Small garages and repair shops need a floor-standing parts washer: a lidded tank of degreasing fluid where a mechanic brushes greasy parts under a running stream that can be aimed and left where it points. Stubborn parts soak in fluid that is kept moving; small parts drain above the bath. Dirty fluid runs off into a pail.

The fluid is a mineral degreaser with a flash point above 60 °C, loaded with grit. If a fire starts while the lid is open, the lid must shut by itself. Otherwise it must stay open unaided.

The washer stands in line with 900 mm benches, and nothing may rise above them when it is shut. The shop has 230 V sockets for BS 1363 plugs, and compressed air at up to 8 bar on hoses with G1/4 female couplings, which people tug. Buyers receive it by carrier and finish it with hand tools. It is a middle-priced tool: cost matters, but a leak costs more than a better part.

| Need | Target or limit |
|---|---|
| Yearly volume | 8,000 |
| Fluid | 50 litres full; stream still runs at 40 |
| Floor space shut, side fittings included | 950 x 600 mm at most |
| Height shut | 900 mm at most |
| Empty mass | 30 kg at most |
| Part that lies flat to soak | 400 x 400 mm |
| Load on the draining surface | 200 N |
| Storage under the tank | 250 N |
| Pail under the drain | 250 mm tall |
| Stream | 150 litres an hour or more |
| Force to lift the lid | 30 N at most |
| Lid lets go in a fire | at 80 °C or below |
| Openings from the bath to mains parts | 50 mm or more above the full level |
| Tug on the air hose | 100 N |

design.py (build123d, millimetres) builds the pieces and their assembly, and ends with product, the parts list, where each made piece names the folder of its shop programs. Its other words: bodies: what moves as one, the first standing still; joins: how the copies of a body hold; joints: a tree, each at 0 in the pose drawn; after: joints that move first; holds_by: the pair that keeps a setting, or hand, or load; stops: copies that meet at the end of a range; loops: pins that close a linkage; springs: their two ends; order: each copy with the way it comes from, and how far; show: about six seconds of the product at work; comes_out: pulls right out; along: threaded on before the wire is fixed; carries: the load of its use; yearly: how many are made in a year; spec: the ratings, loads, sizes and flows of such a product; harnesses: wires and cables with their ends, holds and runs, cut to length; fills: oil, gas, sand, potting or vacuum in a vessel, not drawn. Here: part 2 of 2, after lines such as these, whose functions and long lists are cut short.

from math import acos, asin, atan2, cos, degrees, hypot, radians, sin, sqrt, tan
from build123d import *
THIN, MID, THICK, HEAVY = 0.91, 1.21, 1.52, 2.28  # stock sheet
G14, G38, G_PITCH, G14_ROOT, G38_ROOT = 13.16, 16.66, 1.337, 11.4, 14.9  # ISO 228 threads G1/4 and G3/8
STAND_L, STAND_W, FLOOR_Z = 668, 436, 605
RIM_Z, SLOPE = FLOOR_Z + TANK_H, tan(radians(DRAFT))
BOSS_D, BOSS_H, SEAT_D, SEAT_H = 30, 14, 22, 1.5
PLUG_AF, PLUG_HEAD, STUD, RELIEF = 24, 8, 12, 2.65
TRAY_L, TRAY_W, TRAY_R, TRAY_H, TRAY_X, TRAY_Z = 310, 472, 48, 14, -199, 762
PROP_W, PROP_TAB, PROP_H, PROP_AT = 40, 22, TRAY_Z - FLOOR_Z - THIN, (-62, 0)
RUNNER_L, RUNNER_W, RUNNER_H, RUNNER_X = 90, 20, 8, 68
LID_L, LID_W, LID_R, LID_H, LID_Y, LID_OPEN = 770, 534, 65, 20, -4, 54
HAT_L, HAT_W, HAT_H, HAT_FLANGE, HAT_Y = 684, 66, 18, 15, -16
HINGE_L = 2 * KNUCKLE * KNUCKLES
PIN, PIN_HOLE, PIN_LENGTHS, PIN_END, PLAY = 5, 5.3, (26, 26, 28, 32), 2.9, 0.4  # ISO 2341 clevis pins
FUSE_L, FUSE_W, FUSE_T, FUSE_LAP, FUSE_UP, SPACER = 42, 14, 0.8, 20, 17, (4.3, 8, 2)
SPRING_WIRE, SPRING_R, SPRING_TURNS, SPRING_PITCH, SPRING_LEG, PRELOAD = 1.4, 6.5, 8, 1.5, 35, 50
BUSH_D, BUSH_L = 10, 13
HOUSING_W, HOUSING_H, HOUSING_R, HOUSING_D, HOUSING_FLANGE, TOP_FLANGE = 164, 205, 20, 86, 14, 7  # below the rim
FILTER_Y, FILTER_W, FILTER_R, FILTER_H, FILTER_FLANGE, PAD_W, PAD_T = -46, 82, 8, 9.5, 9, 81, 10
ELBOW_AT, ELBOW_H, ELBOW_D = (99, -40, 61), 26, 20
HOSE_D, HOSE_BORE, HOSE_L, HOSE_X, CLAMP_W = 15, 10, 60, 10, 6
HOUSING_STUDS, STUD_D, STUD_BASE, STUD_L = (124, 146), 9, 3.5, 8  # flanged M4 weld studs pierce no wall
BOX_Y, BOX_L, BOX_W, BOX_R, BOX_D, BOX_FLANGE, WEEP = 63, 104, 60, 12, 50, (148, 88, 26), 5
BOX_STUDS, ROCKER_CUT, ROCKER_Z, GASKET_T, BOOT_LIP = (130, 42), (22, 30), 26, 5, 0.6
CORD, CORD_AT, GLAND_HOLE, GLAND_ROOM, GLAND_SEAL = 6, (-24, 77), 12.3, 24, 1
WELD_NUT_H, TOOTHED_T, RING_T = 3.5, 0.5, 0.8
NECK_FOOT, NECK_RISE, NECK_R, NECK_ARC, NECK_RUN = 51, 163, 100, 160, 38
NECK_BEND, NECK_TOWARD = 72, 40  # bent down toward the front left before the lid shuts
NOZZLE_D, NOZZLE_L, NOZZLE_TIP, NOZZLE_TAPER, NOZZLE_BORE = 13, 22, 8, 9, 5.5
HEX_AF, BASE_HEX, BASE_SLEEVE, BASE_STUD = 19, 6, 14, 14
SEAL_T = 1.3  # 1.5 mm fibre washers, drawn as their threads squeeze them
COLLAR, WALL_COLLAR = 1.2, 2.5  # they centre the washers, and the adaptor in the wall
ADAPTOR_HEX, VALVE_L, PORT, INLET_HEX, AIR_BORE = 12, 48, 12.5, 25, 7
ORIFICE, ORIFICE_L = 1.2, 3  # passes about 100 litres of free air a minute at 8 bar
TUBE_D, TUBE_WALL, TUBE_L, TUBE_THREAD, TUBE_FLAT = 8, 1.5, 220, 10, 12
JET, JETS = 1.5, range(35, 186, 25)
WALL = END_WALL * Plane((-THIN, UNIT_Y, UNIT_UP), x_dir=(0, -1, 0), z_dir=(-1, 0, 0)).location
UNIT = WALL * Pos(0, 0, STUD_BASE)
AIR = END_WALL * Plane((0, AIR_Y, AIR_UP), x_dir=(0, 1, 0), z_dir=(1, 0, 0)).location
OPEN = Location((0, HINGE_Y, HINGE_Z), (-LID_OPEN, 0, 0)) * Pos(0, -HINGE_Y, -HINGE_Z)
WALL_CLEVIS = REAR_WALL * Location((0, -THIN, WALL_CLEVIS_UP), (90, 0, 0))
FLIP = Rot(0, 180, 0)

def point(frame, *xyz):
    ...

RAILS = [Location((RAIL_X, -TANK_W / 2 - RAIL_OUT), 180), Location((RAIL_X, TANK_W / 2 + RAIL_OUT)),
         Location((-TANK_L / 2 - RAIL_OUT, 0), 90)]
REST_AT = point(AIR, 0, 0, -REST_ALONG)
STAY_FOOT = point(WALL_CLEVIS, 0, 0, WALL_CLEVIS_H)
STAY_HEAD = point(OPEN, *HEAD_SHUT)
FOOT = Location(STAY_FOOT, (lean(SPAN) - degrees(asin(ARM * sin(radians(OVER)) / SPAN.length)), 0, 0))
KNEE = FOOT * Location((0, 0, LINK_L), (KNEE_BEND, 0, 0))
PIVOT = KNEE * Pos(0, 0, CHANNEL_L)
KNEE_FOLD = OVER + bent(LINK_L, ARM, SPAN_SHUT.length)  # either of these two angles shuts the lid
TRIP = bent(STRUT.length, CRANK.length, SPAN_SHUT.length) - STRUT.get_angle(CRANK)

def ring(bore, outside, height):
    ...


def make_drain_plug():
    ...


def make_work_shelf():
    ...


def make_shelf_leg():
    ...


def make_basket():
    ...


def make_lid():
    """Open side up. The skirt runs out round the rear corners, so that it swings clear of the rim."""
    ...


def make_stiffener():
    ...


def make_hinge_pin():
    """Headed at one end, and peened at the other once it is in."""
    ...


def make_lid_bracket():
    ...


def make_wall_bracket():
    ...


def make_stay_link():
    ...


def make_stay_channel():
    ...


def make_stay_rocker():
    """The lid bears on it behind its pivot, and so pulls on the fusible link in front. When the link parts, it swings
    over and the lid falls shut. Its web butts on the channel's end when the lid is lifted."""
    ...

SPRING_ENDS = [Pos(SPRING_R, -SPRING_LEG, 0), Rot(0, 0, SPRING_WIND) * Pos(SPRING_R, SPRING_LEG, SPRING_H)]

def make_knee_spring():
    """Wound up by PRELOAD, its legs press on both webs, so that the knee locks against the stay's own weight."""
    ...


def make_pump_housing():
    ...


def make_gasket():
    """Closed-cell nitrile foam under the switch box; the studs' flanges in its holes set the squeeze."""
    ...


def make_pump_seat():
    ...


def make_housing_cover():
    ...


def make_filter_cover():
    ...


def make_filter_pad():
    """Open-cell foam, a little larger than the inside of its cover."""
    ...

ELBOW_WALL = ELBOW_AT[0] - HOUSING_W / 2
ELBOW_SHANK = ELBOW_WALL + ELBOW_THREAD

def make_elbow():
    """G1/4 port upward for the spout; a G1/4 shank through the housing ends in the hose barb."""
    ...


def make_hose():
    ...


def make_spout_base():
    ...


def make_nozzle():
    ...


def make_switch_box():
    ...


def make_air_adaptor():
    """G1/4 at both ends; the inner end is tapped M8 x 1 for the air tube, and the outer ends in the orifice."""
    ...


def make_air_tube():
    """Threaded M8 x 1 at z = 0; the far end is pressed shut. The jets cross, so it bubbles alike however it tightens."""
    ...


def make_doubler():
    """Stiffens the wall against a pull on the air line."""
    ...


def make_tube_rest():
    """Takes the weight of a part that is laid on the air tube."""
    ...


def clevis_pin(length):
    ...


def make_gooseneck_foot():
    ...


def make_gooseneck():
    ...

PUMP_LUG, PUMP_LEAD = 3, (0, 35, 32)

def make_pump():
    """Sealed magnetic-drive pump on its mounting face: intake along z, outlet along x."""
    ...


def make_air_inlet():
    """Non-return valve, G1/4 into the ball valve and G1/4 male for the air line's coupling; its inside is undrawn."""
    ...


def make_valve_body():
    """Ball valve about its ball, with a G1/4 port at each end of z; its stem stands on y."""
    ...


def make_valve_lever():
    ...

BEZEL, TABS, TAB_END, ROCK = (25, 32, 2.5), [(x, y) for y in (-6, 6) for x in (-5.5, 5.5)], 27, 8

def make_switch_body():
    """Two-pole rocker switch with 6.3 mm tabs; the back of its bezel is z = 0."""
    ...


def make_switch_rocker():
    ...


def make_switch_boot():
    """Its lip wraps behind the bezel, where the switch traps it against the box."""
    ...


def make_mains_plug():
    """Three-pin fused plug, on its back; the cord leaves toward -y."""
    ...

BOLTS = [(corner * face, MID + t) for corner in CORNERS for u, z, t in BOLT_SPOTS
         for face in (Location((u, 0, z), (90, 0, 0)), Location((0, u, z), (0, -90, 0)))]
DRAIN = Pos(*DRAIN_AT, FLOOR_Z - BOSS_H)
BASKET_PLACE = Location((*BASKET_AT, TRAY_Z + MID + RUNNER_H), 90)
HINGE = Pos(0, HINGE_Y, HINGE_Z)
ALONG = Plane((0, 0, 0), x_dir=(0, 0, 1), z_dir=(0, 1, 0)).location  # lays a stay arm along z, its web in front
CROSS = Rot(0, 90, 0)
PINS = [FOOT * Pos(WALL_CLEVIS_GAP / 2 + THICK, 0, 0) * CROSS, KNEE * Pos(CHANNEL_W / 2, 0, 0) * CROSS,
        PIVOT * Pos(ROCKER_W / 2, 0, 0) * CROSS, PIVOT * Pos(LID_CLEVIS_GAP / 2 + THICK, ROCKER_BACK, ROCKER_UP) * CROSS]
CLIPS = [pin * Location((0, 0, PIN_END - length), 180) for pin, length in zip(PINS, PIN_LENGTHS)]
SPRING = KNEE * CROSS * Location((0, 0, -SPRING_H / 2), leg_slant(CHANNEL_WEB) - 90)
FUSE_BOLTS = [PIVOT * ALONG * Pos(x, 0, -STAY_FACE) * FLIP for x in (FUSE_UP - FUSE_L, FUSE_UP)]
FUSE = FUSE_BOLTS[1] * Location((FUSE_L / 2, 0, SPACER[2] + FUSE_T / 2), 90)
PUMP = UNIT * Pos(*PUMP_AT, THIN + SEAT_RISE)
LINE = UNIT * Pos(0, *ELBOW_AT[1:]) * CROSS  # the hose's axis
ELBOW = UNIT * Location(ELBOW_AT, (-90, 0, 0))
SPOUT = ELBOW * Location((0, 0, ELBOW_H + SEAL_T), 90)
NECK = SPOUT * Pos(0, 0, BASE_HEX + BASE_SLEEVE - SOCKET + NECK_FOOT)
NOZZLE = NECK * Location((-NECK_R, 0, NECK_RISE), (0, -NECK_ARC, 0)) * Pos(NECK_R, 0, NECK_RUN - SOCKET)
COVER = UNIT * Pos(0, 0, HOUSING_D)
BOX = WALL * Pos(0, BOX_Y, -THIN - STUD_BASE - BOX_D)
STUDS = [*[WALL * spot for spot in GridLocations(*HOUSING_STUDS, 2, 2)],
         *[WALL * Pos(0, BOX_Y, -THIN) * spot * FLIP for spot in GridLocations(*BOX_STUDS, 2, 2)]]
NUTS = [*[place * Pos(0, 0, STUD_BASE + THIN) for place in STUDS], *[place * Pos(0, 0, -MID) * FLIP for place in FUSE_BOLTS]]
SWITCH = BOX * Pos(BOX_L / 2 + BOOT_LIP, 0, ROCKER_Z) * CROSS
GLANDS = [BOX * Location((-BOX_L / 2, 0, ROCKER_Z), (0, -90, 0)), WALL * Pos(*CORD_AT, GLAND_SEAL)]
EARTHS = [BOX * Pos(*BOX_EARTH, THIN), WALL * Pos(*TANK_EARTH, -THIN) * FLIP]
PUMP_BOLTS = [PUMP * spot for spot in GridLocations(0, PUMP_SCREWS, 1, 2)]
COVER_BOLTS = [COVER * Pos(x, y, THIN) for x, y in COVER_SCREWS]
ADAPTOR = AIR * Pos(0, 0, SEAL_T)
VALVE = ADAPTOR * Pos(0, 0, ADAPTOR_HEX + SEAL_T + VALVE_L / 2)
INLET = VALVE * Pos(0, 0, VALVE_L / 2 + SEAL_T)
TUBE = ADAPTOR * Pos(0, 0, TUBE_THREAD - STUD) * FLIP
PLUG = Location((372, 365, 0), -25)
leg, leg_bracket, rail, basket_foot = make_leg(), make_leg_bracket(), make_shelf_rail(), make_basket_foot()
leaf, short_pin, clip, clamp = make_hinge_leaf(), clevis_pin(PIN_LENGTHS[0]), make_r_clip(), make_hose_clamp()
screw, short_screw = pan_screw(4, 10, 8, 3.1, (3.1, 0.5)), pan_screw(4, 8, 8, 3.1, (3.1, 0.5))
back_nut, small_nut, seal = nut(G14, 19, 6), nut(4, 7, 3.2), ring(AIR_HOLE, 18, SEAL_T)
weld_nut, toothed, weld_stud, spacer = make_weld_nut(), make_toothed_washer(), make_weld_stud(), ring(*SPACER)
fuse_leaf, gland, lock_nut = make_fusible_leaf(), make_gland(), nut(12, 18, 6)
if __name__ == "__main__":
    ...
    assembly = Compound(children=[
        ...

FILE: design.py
        DRAIN * Pos(0, 0, SEAT_H / 2) * Torus(9.5, 1),  # Drain O-ring-1
        DRAIN * Pos(0, 0, -PLUG_HEAD) * make_drain_plug(),  # Drain plug-1
        *[place * Pos(0, 0, TRAY_Z) * FLIP * rail for place in RAILS],  # Shelf rail
        Pos(TRAY_X, 0, TRAY_Z) * make_work_shelf(),  # Work shelf-1
        Location((*PROP_AT, TRAY_Z - PROP_H / 2), (90, -90, 0)) * make_shelf_leg(),  # Shelf leg-1
        BASKET_PLACE * make_basket(),  # Basket-1
        *[BASKET_PLACE * Location((x, 0, 0), 90) * FLIP * basket_foot for x in (-RUNNER_X, RUNNER_X)],  # Basket foot
        OPEN * Pos(0, LID_Y, RIM_Z + THIN) * FLIP * make_lid(),  # Lid-1
        OPEN * Pos(0, HAT_Y, RIM_Z - HAT_H) * make_stiffener(),  # Stiffener-1
        HINGE * Rot(-90, 0, 0) * Rot(0, 0, 180) * leaf,  # Hinge leaf-1
        OPEN * HINGE * leaf,  # Hinge leaf-2
        HINGE * CROSS * make_hinge_pin(),  # Hinge pin-1
        OPEN * Location((0, HAT_Y, RIM_Z - HAT_H), 90) * FLIP * make_lid_bracket(),  # Lid bracket-1
        WALL_CLEVIS * Rot(0, 0, 90) * make_wall_bracket(),  # Wall bracket-1
        FOOT * ALONG * make_stay_link(),  # Stay link-1
        KNEE * ALONG * make_stay_channel(),  # Stay channel-1
        PIVOT * ALONG * make_stay_rocker(),  # Stay rocker-1
        SPRING * make_knee_spring(),  # Knee spring-1
        KNEE * CROSS * Pos(0, 0, -BUSH_L / 2) * ring(PIN_HOLE, BUSH_D, BUSH_L),  # Spring bush-1
        FUSE * Rot(180, 0, 0) * fuse_leaf,  # Fusible link-1
        FUSE * fuse_leaf,  # Fusible link leaf-1
        *[place * spacer for place in FUSE_BOLTS],  # Spacer
        *[place * Pos(0, 0, SPACER[2] + FUSE_T) * screw for place in FUSE_BOLTS],  # Link screw
        *[place * short_pin for place in PINS[:2]],  # Stay pin
        PINS[2] * clevis_pin(PIN_LENGTHS[2]),  # Link pin-1
        PINS[3] * clevis_pin(PIN_LENGTHS[3]),  # Lid pin-1
        *[place * clip for place in CLIPS],  # R-clip
        UNIT * make_pump_housing(),  # Pump housing-1
        *[place * weld_stud for place in STUDS],  # Weld stud
        WALL * Pos(0, BOX_Y, -THIN - (STUD_BASE + GASKET_T) / 2) * make_gasket(),  # Gasket-1
        *[place * Pos(0, 0, -2 * THIN) * FLIP * weld_nut for place in COVER_BOLTS],  # Weld nut
        *[place * Pos(0, 0, -THIN) * FLIP * weld_nut for place in PUMP_BOLTS],  # Weld nut
        PUMP * Rot(0, 0, 90) * FLIP * make_pump_seat(),  # Pump seat-1
        PUMP * make_pump(),  # Pump-1
        *[place * Pos(0, 0, PUMP_LUG + TOOTHED_T) * screw for place in PUMP_BOLTS],  # Pump screw
        LINE * Pos(0, 0, HOSE_X) * make_hose(),  # Hose-1
        *[LINE * Location((0, 0, HOSE_X + z), 90) * clamp for z in (CLAMP_W, HOSE_L - CLAMP_W)],  # Hose clamp
        ELBOW * make_elbow(),  # Elbow-1
        LINE * Pos(0, 0, HOUSING_W / 2 - THIN) * FLIP * back_nut,  # Back nut-1
        SPOUT * make_spout_base(),  # Spout base-1
        NECK * Pos(0, 0, -NECK_FOOT) * make_gooseneck_foot(),  # Gooseneck foot-1
        NECK * make_gooseneck(),  # Gooseneck-1
        NOZZLE * make_nozzle(),  # Nozzle-1
        COVER * make_housing_cover(),  # Housing cover-1
        *[place * Pos(0, 0, TOOTHED_T) * short_screw for place in COVER_BOLTS],  # Cover screw
        COVER * Pos(0, FILTER_Y, THIN + FILTER_H - PAD_T) * make_filter_pad(),  # Filter pad-1
        COVER * Pos(0, FILTER_Y, THIN + FILTER_H) * FLIP * make_filter_cover(),  # Filter cover-1
        BOX * make_switch_box(),  # Switch box-1
        *[place * toothed for place in NUTS + COVER_BOLTS],  # Toothed washer
        *[place * Pos(0, 0, PUMP_LUG) * toothed for place in PUMP_BOLTS],  # Toothed washer
        *[place * Pos(0, 0, STUD_BASE + 2 * RING_T) * toothed for place in EARTHS],  # Toothed washer
        *[place * Pos(0, 0, TOOTHED_T) * small_nut for place in NUTS],  # Nut
        SWITCH * make_switch_body(),  # Switch body-1
        SWITCH * Rot(-ROCK, 0, 0) * make_switch_rocker(),  # Switch rocker-1
        SWITCH * make_switch_boot(),  # Switch boot-1
        *[place * gland for place in GLANDS],  # Cord gland
        WALL * Pos(*CORD_AT, -0.1) * ring(12, 16, GLAND_SEAL + 0.2),  # Gland seal-1
        *[place * Pos(0, 0, -grip) * FLIP * lock_nut for place, grip in zip(GLANDS, (THIN, THIN + GLAND_SEAL))],  # Lock nut
        *[place * weld_stud for place in EARTHS],  # Earth stud
        *[place * Pos(0, 0, STUD_BASE + 2 * RING_T + TOOTHED_T) * small_nut for place in EARTHS],  # Earth nut
        PLUG * make_mains_plug(),  # Mains plug-1
        ADAPTOR * make_air_adaptor(),  # Air adaptor-1
        AIR * Pos(0, 0, -THIN) * FLIP * make_doubler(),  # Doubler-1
        AIR * Pos(0, 0, -THIN - HEAVY) * FLIP * back_nut,  # Back nut-2
        Location((REST_AT.X, REST_AT.Y, FLOOR_Z + THIN), 90) * make_tube_rest(),  # Tube rest-1
        TUBE * make_air_tube(),  # Air tube-1
        VALVE * make_valve_body(),  # Valve body-1
        VALVE * make_valve_lever(),  # Valve lever-1
        INLET * make_air_inlet(),  # Air inlet-1
        *[place * Pos(0, 0, -SEAL_T) * seal for place in (ADAPTOR, VALVE * Pos(0, 0, -VALVE_L / 2), INLET, SPOUT)],  # Fibre washer
    ])

RED, BRASS = "#bb1127 paint", "brass C360"
STEEL = "steel DC01"  # tank, housing, box and basket take its deep-drawing grade DC04
A2 = "stainless steel 304", "stainless steel"
X, Y, Z = Vector(1, 0, 0), Vector(0, 1, 0), Vector(0, 0, 1)


def made(name, material=STEEL, finish=RED, **more):
    return {name: {"folder": name.lower().replace(" ", "_"), "material": material, "finish": finish, **more}}


def bought(name, what, material=None, finish=None, **more):
    return {name: {"bought": what, **({"material": material, "finish": finish} if material else {}), **more}}


def thread(male, d, start, end, pitch=G_PITCH):
    return {"male": male, "d": d, "pitch": pitch, "from": [0, 0, start], "to": [0, 0, end]}


def way(frame, *xyz):
    return point(frame, *xyz) - frame.position


def copies(name, *numbers):
    return [f"{name}-{n}" for n in numbers]


def put(names, direction=None, travel=30, **more):
    step = {"put": [names] if isinstance(names, str) else names, **more}
    return step | {"from": direction, "travel": travel} if direction else step


def bolt_steps(numbers):
    """Screws, spring washers and nuts of the stand, by the side that they go in from."""
    steps = []
    for side in (-Y, X, Y, -X):
        here = [n for n in numbers if way(BOLTS[n - 1][0], 0, 0, 1).dot(side) > 0.9]
        if here:
            inside = [side * -100, Z * -40, side.cross(Z) * 800]
            steps += [put(copies("Stand screw", *here), side, 15), put(copies("Spring washer", *here), path=inside),
                      put(copies("Stand nut", *here), path=inside)]
    return steps


def fuse_end(n):
    """A leaf of the fusible link and its fixing."""
    return [f"Spacer-{n}", FUSE_LEAVES[n - 1], f"Link screw-{n}", f"Toothed washer-{n + 8}", f"Nut-{n + 8}"]


def tab(n):
    return {"on": "Switch body-1", "by": "spade 6.3", "at": point(SWITCH, *TABS[n], -TAB_END), "out": Y}


def earth_ring(n, layer, *out):
    place = EARTHS[n - 1]
    return {"on": f"Earth stud-{n}", "by": "ring M4", "at": point(place, 0, 0, STUD_BASE + layer * RING_T),
            "out": way(UNIT, *out, 0), "row": way(place, 0, 0, 1)}


def three_core(start, live, neutral):
    """An oil-resistant H05VV5-F cord whose cores go on, past the end of the sheath, to the switch and an earth stud."""
    cores = [(live, "live", "brown", 0.2), (neutral, "neutral", "blue", 0.2), ("PE", "earth", "green-yellow", 0)]
    return {"cables": [{"kind": "3x0.75 H05VV5-F mains cable", "d": CORD, "from": start, "to": "sheath",
                        "cores": [[net, str(n), str(n), colour, amps] for n, (net, end, colour, amps) in enumerate(cores, 1)]}],
            "wires": [[net, f"sheath.{n}", f"{end}.1", f"0.75 mm2 {colour}", amps]
                      for n, (net, end, colour, amps) in enumerate(cores, 1)]}


IN, UP, FRONT, OUT = way(UNIT, 0, 0, 1), way(UNIT, 0, 1, 0), -Y, way(AIR, 0, 0, 1)
REACH_IN, STAY_OUT = [IN * 30, Z * 40, FRONT * 220, Z * 220], way(KNEE, 0, -1, 0)
LID_UP, BALL_VALVE = way(OPEN, 0, 0, 1), "ball valve G1/4 female, 10 bar"
HANK = [(305 + 75 * cos(radians(a)), 295 - a / 36, 725 + 75 * sin(radians(a))) for a in range(0, 721, 30)]
ROCKER, GOOSENECK = "rocker switch, two-pole, 16 A 250 V", "lined gooseneck tube 11 x 6, 550 long"
FUSIBLE, FUSE_LEAVES = "fusible link of two soldered leaves, 72 C, for 200 N of pull", ["Fusible link-1", "Fusible link leaf-1"]
STUD_M4 = {"what": "flanged weld stud M4 x 8", "threads": [thread(True, 4, STUD_BASE, STUD_BASE + STUD_L, 0.7)]}

product = {
    "name": "Floor-standing parts washer, 50 L, with air agitation",
    "yearly": 8000,
    "pieces": {
        **made("Tank"), **made("Leg bracket"), **made("Leg"), **made("Lower shelf"), **made("Shelf rail"),
        **made("Work shelf"), **made("Shelf leg"), **made("Basket"), **made("Basket foot"), **made("Lid"),
        **made("Stiffener"), **made("Hinge leaf"), **made("Lid bracket"), **made("Wall bracket"),
        **made("Pump housing"), **made("Pump seat"), **made("Housing cover"), **made("Filter cover"), **made("Switch box"),
        **made("Doubler"), **made("Tube rest"), **made("Gasket", "foam", "black foam"),
        **made("Hinge pin", *A2, set=True),
        **made("Stay link", finish="zinc steel"), **made("Stay channel", finish="zinc steel"),
        **made("Stay rocker", finish="zinc steel"),
        **made("Knee spring", "stainless spring steel 301", "stainless steel", flexible=True),
        **made("Drain boss", "mild steel S235", threads=[thread(False, G38, SEAT_H, BOSS_H + THIN)]),
        **made("Drain plug", BRASS, "brass", threads=[thread(True, G38, PLUG_HEAD + RELIEF, PLUG_HEAD + STUD)]),
        **made("Filter pad", "foam", "black foam"), **made("Hose", "rubber NBR", "black rubber"),
        **made("Elbow", "acetal (POM)", "black plastic", threads=[
            thread(False, G14, ELBOW_H - BASE_STUD, ELBOW_H),
            {"male": True, "d": G14, "pitch": G_PITCH, "from": [-ELBOW_WALL, 0, 0], "to": [-ELBOW_SHANK, 0, 0]}]),
        **made("Spout base", BRASS, "chrome", threads=[thread(True, G14, -BASE_STUD, -COLLAR - RELIEF)]),
        **made("Nozzle", BRASS, "chrome"),
        **made("Air adaptor", BRASS, "nickel", threads=[
            thread(True, G14, -STUD, -WALL_COLLAR - RELIEF), thread(True, G14, ADAPTOR_HEX + COLLAR + RELIEF, ADAPTOR_HEX + STUD),
            thread(False, TUBE_D, -STUD, TUBE_THREAD + 2 - STUD, 1)]),
        **made("Air tube", "brass C260", "brass", threads=[thread(True, TUBE_D, 0, TUBE_THREAD, 1)]),
        **bought("Stand screw", "ISO7045 M6x12"), **bought("Stand nut", "ISO4032 M6"),
        **bought("Spring washer", "spring washer DIN 127 B6", "spring steel", "zinc steel"),
        **bought("Drain O-ring", "ORING 17x2", "rubber NBR", "black rubber"),
        **bought("Fusible link", FUSIBLE, "brass", "brass"), **bought("Fusible link leaf", FUSIBLE, "brass", "brass"),
        **bought("Link screw", "ISO7045 M4x10", *A2), **bought("Spring bush", "spacer 5.3 x 10 x 13", *A2),
        **bought("Stay pin", "clevis pin ISO 2341 B 5x26", "steel", "zinc steel"),
        **bought("Link pin", "clevis pin ISO 2341 B 5x28", "steel", "zinc steel"),
        **bought("Lid pin", "clevis pin ISO 2341 B 5x32", "steel", "zinc steel"),
        **bought("R-clip", "R-clip, 1 mm wire", "spring steel", "zinc steel", flexible=True),
        **bought("Pump", "submersible magnetic-drive pump 230 V 25 W, 200 L/h, with thermal and dry-run cut-outs", "PBT-GF30",
                 "black plastic", grams=550),
        **bought("Pump screw", "ISO7045 M4x10", *A2), **bought("Cover screw", "ISO7045 M4x8", *A2),
        **bought("Nut", "ISO4032 M4", *A2), **bought("Lock nut", "ISO4035 M12x1.5", *A2),
        **bought("Toothed washer", "toothed lock washer DIN 6798 A4.3", *A2),
        **bought("Weld nut", "weld nut DIN 928 M4", "steel", RED, threads=[thread(False, 4, 0, WELD_NUT_H, 0.7)]),
        **bought("Hose clamp", "ear hose clamp, 15 mm", *A2),
        **bought("Gooseneck foot", GOOSENECK, "steel", "chrome", grams=17),
        **bought("Gooseneck", GOOSENECK, "steel", "chrome", grams=160),
        **bought("Switch body", ROCKER, "PA6 V0", "black plastic", grams=12),
        **bought("Switch rocker", ROCKER, "PC V0", "#1c8a3c plastic", grams=2),
        **bought("Switch boot", "splash boot for a 22 x 30 rocker", "silicone", "clear"),
        **bought("Cord gland", "GLAND M12"), **bought("Spacer", "spacer 4.3 x 8 x 2", *A2),
        **bought("Gland seal", "flat sealing washer 12 x 16 x 1.2", "rubber NBR", "black rubber"),
        **bought("Weld stud", material=A2[0], finish=A2[1], **STUD_M4),
        **bought("Earth stud", material=A2[0], finish=A2[1], **STUD_M4), **bought("Earth nut", "ISO4032 M4", *A2),
        **bought("Mains plug", "mains plug BS 1363 with 3 A fuse", "PVC", "black plastic", grams=50),
        **bought("Back nut", "back nut G1/4", "brass", "brass", threads=[thread(False, G14, 0, 6)]),
        **bought("Fibre washer", "fibre sealing washer G1/4", "fibre", "#6b3a2a plastic"),
        **bought("Valve body", BALL_VALVE, "brass", "nickel", threads=[
            thread(False, G14, s * (VALVE_L / 2 - PORT), s * VALVE_L / 2) for s in (-1, 1)]),
        **bought("Valve lever", BALL_VALVE, "brass", "nickel"),
        **bought("Air inlet", "in-line non-return valve G1/4 male, 10 bar", "brass", "nickel", threads=[
            thread(True, G14, -STUD, 0)]),
    },
    "bodies": {
        "frame": ["Tank-1"],
        "lid": ["Lid-1", "Stiffener-1", "Hinge leaf-2", "Lid bracket-1", "Lid pin-1", "R-clip-4"],
        "link": ["Stay link-1"],
        "channel": ["Stay channel-1", "Stay pin-2", "R-clip-2", "Spring bush-1", "Knee spring-1", *fuse_end(1)],
        "stay rocker": ["Stay rocker-1", "Link pin-1", "R-clip-3", *fuse_end(2)],
        "spout": ["Gooseneck-1", "Nozzle-1"],
        "filter": ["Filter cover-1", "Filter pad-1"],
        "lever": ["Valve lever-1"],
        "rocker": ["Switch rocker-1"],
    },
    "joins": [
        # spot, projection and stud welds, and a ring weld at the boss
        *[[part, "Tank-1", "weld"] for part in (*copies("Leg bracket", 1, 2, 3, 4), *copies("Shelf rail", 1, 2, 3),
                                                "Wall bracket-1", "Hinge leaf-1", "Drain boss-1", "Doubler-1", "Tube rest-1",
                                                "Earth stud-2", *copies("Weld stud", *range(1, 9)))],
        ["Stiffener-1", "Lid-1", "weld"], ["Hinge leaf-2", "Lid-1", "weld"], ["Lid bracket-1", "Stiffener-1", "weld"],
        *[[part, "Pump housing-1", "weld"] for part in ("Pump seat-1", *copies("Weld nut", 1, 2, 3))],
        *[[part, "Pump seat-1", "weld"] for part in copies("Weld nut", 4, 5)],
        ["Earth stud-1", "Switch box-1", "weld"], ["Shelf leg-1", "Work shelf-1", "weld"],
        *[[foot, "Basket-1", "weld"] for foot in copies("Basket foot", 1, 2)],
        *[["Work shelf-1", rail, "rests"] for rail in copies("Shelf rail", 1, 2, 3)],
        *[[foot, "Work shelf-1", "rests"] for foot in copies("Basket foot", 1, 2)],
        ["Hinge pin-1", "Hinge leaf-1", "stake"],
        ["Hose-1", "Elbow-1", "clamp"], ["Hose-1", "Pump-1", "clamp"],
        *[[clamp, "Hose-1", "clamp"] for clamp in copies("Hose clamp", 1, 2)],
        ["Spout base-1", "Gooseneck foot-1", "crimp"], ["Nozzle-1", "Gooseneck-1", "crimp"],
        ["Switch body-1", "Switch box-1", "snap"], ["Switch boot-1", "Switch body-1", "snap"],
        ["Filter pad-1", "Filter cover-1", "press"],
    ],
    "joints": [
        {"name": "stay", "type": "hinge", "on": "frame", "moves": "link", "at": STAY_FOOT, "axis": X},
        {"name": "knee", "type": "hinge", "on": "link", "moves": "channel", "at": KNEE.position, "axis": X,
         "range": [-KNEE_FOLD, 0], "after": {"spout": NECK_BEND, "trip": 0}},
        # the solder between the link's leaves holds this joint until a fire melts it
        {"name": "trip", "type": "hinge", "on": "channel", "moves": "stay rocker", "at": PIVOT.position, "axis": X,
         "range": [-TRIP, 0], "after": {"spout": NECK_BEND, "knee": 0}, "holds_by": FUSE_LEAVES},
        {"name": "lid", "type": "hinge", "on": "stay rocker", "moves": "lid", "at": STAY_HEAD, "axis": X},
        # the gooseneck bends any way along its whole length
        {"name": "spout", "type": "hinge", "on": "frame", "moves": "spout", "at": NECK.position,
         "axis": way(NECK * Rot(0, 0, NECK_TOWARD), 0, -1, 0), "range": [0, NECK_BEND],
         "holds_by": ["Gooseneck-1", "Gooseneck foot-1"]},
        {"name": "filter", "type": "slide", "on": "frame", "moves": "filter", "at": point(COVER, 0, FILTER_Y, 0), "axis": UP,
         "range": [0, 150], "comes_out": True},
        {"name": "valve", "type": "hinge", "on": "frame", "moves": "lever", "at": VALVE.position, "axis": UP,
         "range": [0, 90], "holds_by": ["Valve lever-1", "Valve body-1"]},
        {"name": "switch", "type": "hinge", "on": "frame", "moves": "rocker", "at": SWITCH.position,
         "axis": way(SWITCH, 1, 0, 0), "range": [0, 2 * ROCK], "holds_by": ["Switch rocker-1", "Switch body-1"]},
    ],
    "loops": [{"between": ["lid", "frame"], "at": HINGE.position, "axis": X}],
    "stops": [{"joint": "filter", "at": 0, "between": ["Filter cover-1", "Housing cover-1"]},
              {"joint": "knee", "at": 0, "between": ["Stay channel-1", "Stay link-1"]},
              {"joint": "knee", "at": -KNEE_FOLD, "between": ["Lid-1", "Tank-1"]},
              {"joint": "trip", "at": 0, "between": ["Stay rocker-1", "Stay channel-1"]},
              {"joint": "trip", "at": -TRIP, "between": ["Lid-1", "Tank-1"]}],
    "springs": [{"copy": "Knee spring-1", "from": ["channel", point(SPRING * SPRING_ENDS[0], SPRING_WIRE / 2, 0, 0)],
                 "to": ["link", point(SPRING * SPRING_ENDS[1], SPRING_WIRE / 2, 0, 0)]}],
    "order": [
        put("Tank-1"), put([*copies("Leg bracket", 1, 2, 3, 4), "Drain boss-1"], -Z),
        put("Shelf rail-1", path=[Y * 30, Z * 150]), put(["Shelf rail-2", "Wall bracket-1"], path=[Y * -30, Z * 150]),
        put("Shelf rail-3", path=[X * 30, Z * 150]), put("Hinge leaf-1", Y), put("Doubler-1", IN), put("Tube rest-1", Z),
        put(copies("Weld stud", 1, 2, 3, 4), IN), put(["Earth stud-2", *copies("Weld stud", 5, 6, 7, 8)], OUT),
        {"group": "lid", "steps": [
            # the bracket is spot welded while the hat is still open to the electrode
            {"group": "stiffener", "steps": [put("Stiffener-1"), put("Lid bracket-1", -LID_UP)]},
            put("Lid-1"), put("@stiffener", -LID_UP), put("Hinge leaf-2", LID_UP)]},
        {"group": "work shelf", "steps": [put("Work shelf-1"), put("Shelf leg-1", -Z)]},
        {"group": "basket", "steps": [put("Basket-1"), put(copies("Basket foot", 1, 2), -Z)]},
        {"group": "pump unit", "steps": [
            {"group": "seat", "steps": [put("Pump seat-1"), put(copies("Weld nut", 4, 5), OUT)]},
            put("Pump housing-1"), put("@seat", IN, 90), put(copies("Weld nut", 1, 2, 3), OUT, 90),
            put("Elbow-1", FRONT, 40), put("Back nut-1", path=[Y * 35, IN * 60]),
            {"group": "hose", "steps": [put("Hose-1"), put("Hose clamp-1", Y), put("Hose clamp-2", FRONT)]},
            put("@hose", path=[Y * 20, IN * 60]), put("Pump-1", path=[Y * 17.5, IN * 80]),
            put(copies("Toothed washer", 14, 15), IN, 90), put(copies("Pump screw", 1, 2), IN, 90)]},
        put("@lid", Z, 40), put("Hinge pin-1", X, HINGE_L + 10),
        {"group": "stay", "steps": [
            put("Stay channel-1"), put("Stay rocker-1", way(KNEE, 0, 0, 1)), put("Link pin-1", X), put("R-clip-3", STAY_OUT, 12),
            put(copies("Spacer", 1, 2), STAY_OUT), put(FUSE_LEAVES, STAY_OUT),
            put(copies("Link screw", 1, 2), STAY_OUT), put(copies("Toothed washer", 9, 10), -STAY_OUT, 40),
            put(copies("Nut", 9, 10), -STAY_OUT, 40), put("Stay link-1", -STAY_OUT),
            {"group": "spring", "steps": [put("Knee spring-1"), put("Spring bush-1", X)]}, put("@spring", -STAY_OUT),
            put("Stay pin-2", X), put("R-clip-2", STAY_OUT, 12)]},
        put("@stay", path=[STAY_OUT * 40, FRONT * 100, Z * 100, FRONT * 400]),
        put("Stay pin-1", path=[X * 30, FRONT * 60, Z * 60, FRONT * 500]), put("R-clip-1", way(CLIPS[0], 0, -1, 0), 12),
        put("Lid pin-1", X, 40), put("R-clip-4", STAY_OUT, 12),
        put("Drain O-ring-1", -Z), put("Drain plug-1", -Z),
        put("Fibre washer-1", OUT), put("Air adaptor-1", OUT), put("Back nut-2", IN), put("Air tube-1", path=[IN * 190, Z * 230]),
        put("Fibre washer-2", OUT), put(["Valve body-1", "Valve lever-1"], OUT), put("Fibre washer-3", OUT), put("Air inlet-1", OUT),
        put("Gland seal-1", IN), put("Cord gland-2", path=REACH_IN), put("Lock nut-2", OUT), put("Gasket-1", OUT),
        put("Mains plug-1", Z), put("@pump unit", path=[IN * 30, Z * 60, FRONT * 220, Z * 200]),
        put(copies("Toothed washer", 1, 2, 3, 4), IN, 100), put(copies("Nut", 1, 2, 3, 4), IN, 100),
        put("Toothed washer-17", OUT), put("Earth nut-2", OUT),
        {"group": "switch box", "steps": [
            put("Switch box-1"), put("Earth stud-1", IN, 60), put("Cord gland-1", Y),
            put("Lock nut-1", path=[FRONT * 10, IN * 50]), put("Toothed washer-16", IN, 60), put("Earth nut-1", IN, 60),
            {"group": "rocker switch", "steps": [put(["Switch body-1", "Switch rocker-1"]), put("Switch boot-1", FRONT)]},
            put("@rocker switch", FRONT, 40)]},
        put("@switch box", OUT, 40), put(copies("Toothed washer", 5, 6, 7, 8), OUT), put(copies("Nut", 5, 6, 7, 8), OUT),
        put("Housing cover-1", path=REACH_IN), put(copies("Toothed washer", 11, 12, 13), path=REACH_IN),
        put(copies("Cover screw", 1, 2, 3), path=REACH_IN),
        {"group": "filter", "steps": [put("Filter cover-1"), put("Filter pad-1", OUT)]},
        put("@filter", path=[UP * 70, *REACH_IN[:-1], Z * 130]),
        put(copies("Leg", 1, 4), -X), put("Lower shelf-1", X, 100), put(copies("Leg", 2, 3), X),
        *bolt_steps(range(1, 25)),
        {"group": "spout", "steps": [put(["Gooseneck foot-1", "Gooseneck-1"]), put("Spout base-1", -UP),
                                     put("Nozzle-1", way(NOZZLE, 0, 0, 1))]},
        put("Fibre washer-4", path=[UP * 15, FRONT * 200, Z * 200]), put("@spout", path=[UP * 35, FRONT * 200, Z * 200]),
        put("@work shelf", path=[Z * 20, X * 25, Z * 100, FRONT * 60, Z * 50, FRONT * 90, Z * 100, FRONT * 400]),
        put("@basket", Z, 120),
    ],
    "harnesses": [
        {"name": "Pump cord", "after": "@pump unit",
         "ends": {"pump": {"on": "Pump-1", "by": "lead", "at": point(PUMP, *PUMP_LEAD), "out": UP},
                  "sheath": {"by": "strip", "at": point(GLANDS[1], 0, 0, -14), "along": OUT},
                  "live": tab(2), "neutral": tab(3), "earth": earth_ring(2, 0, -1, 0)},
         "holds": {"gland": {"by": "Cord gland-2", "at": point(GLANDS[1], 0, 0, 8), "along": OUT}},
         "runs": [["pump", 115, "gland", 22, "sheath"], ["sheath", 110, "live"], ["sheath", 110, "neutral"],
                  ["sheath", 115, (392, 128, 824), (380, 112, 826), (366, 122, 812), "earth"]],
         **three_core("pump", "L switched", "N switched")},
        {"name": "Mains cord", "after": "@pump unit",
         "ends": {"plug": {"on": "Mains plug-1", "by": "mould", "at": point(PLUG, 0, -34, 10), "out": way(PLUG, 0, -1, 0)},
                  "sheath": {"by": "strip", "at": point(GLANDS[0], 0, 0, -20), "along": FRONT},
                  "live": tab(0), "neutral": tab(1), "earth": earth_ring(1, 0, -0.6, 1)},
         "holds": {"gland": {"by": "Cord gland-1", "at": point(GLANDS[0], 0, 0, 8), "along": FRONT}},
         "runs": [{"via": ["plug", 1830, (345, 300, 25), (340, 285, 120), (352, 298, 560), *HANK, "gland"], "dressed": True},
                  ["gland", 28, "sheath"], ["sheath", 48, "live"], ["sheath", 48, "neutral"], ["sheath", 58, "earth"]],
         **three_core("plug", "L", "N")},
        {"name": "Box earth link", "after": "@pump unit", "ends": {"box": earth_ring(1, 1, 1, 0), "tank": earth_ring(2, 1, 0, 1)},
         "runs": [["box", 120, "tank"]], "wires": [["PE", "box.1", "tank.1", "0.75 mm2 green-yellow", 0]]},
    ],
    "carries": [{"on": ["Work shelf-1"], "newtons": 200}, {"on": ["Lower shelf-1"], "newtons": 250}],
    "fills": [{"in": "Tank-1", "of": "water", "litres": 50}],
    "spec": {
        "volts": 230, "watts": 25, "grams": 23600 + 50000,  # the washer and its fluid
        "mates": [["Air inlet-1", "G1/4 male"], ["Elbow-1", "G1/4 port"], ["Drain plug-1", "G3/8 male"]],
        "loads": [{"in": "Air inlet-1", "bar": 8}, {"on": "Air inlet-1", "newtons": 100, "way": -Z}],
        "flows": [{"of": "water", "bar": 0.15, "in": point(PUMP, 0, -6, 65), "out": point(NOZZLE, 0, 0, NOZZLE_L - 2), "bore": 5},
                  {"of": "air", "bar": 8, "in": point(INLET, 0, 0, INLET_HEX + STUD - 2), "out": point(TUBE, 0, 0, JETS[0]),
                   "open": {"valve": 0}, "shut": {"valve": 90}, "bore": ORIFICE}],
    },
    "show": [{"move": {"switch": 2 * ROCK}, "seconds": 0.4}, {"move": {"valve": 90}, "seconds": 0.6},
             {"move": {"spout": NECK_BEND}, "seconds": 1}, {"move": {"knee": -KNEE_FOLD, "trip": 0}, "seconds": 1.5},
             {"move": {"knee": 0, "trip": 0}, "seconds": 1.5}, {"move": {"spout": 0}, "seconds": 1}],
}
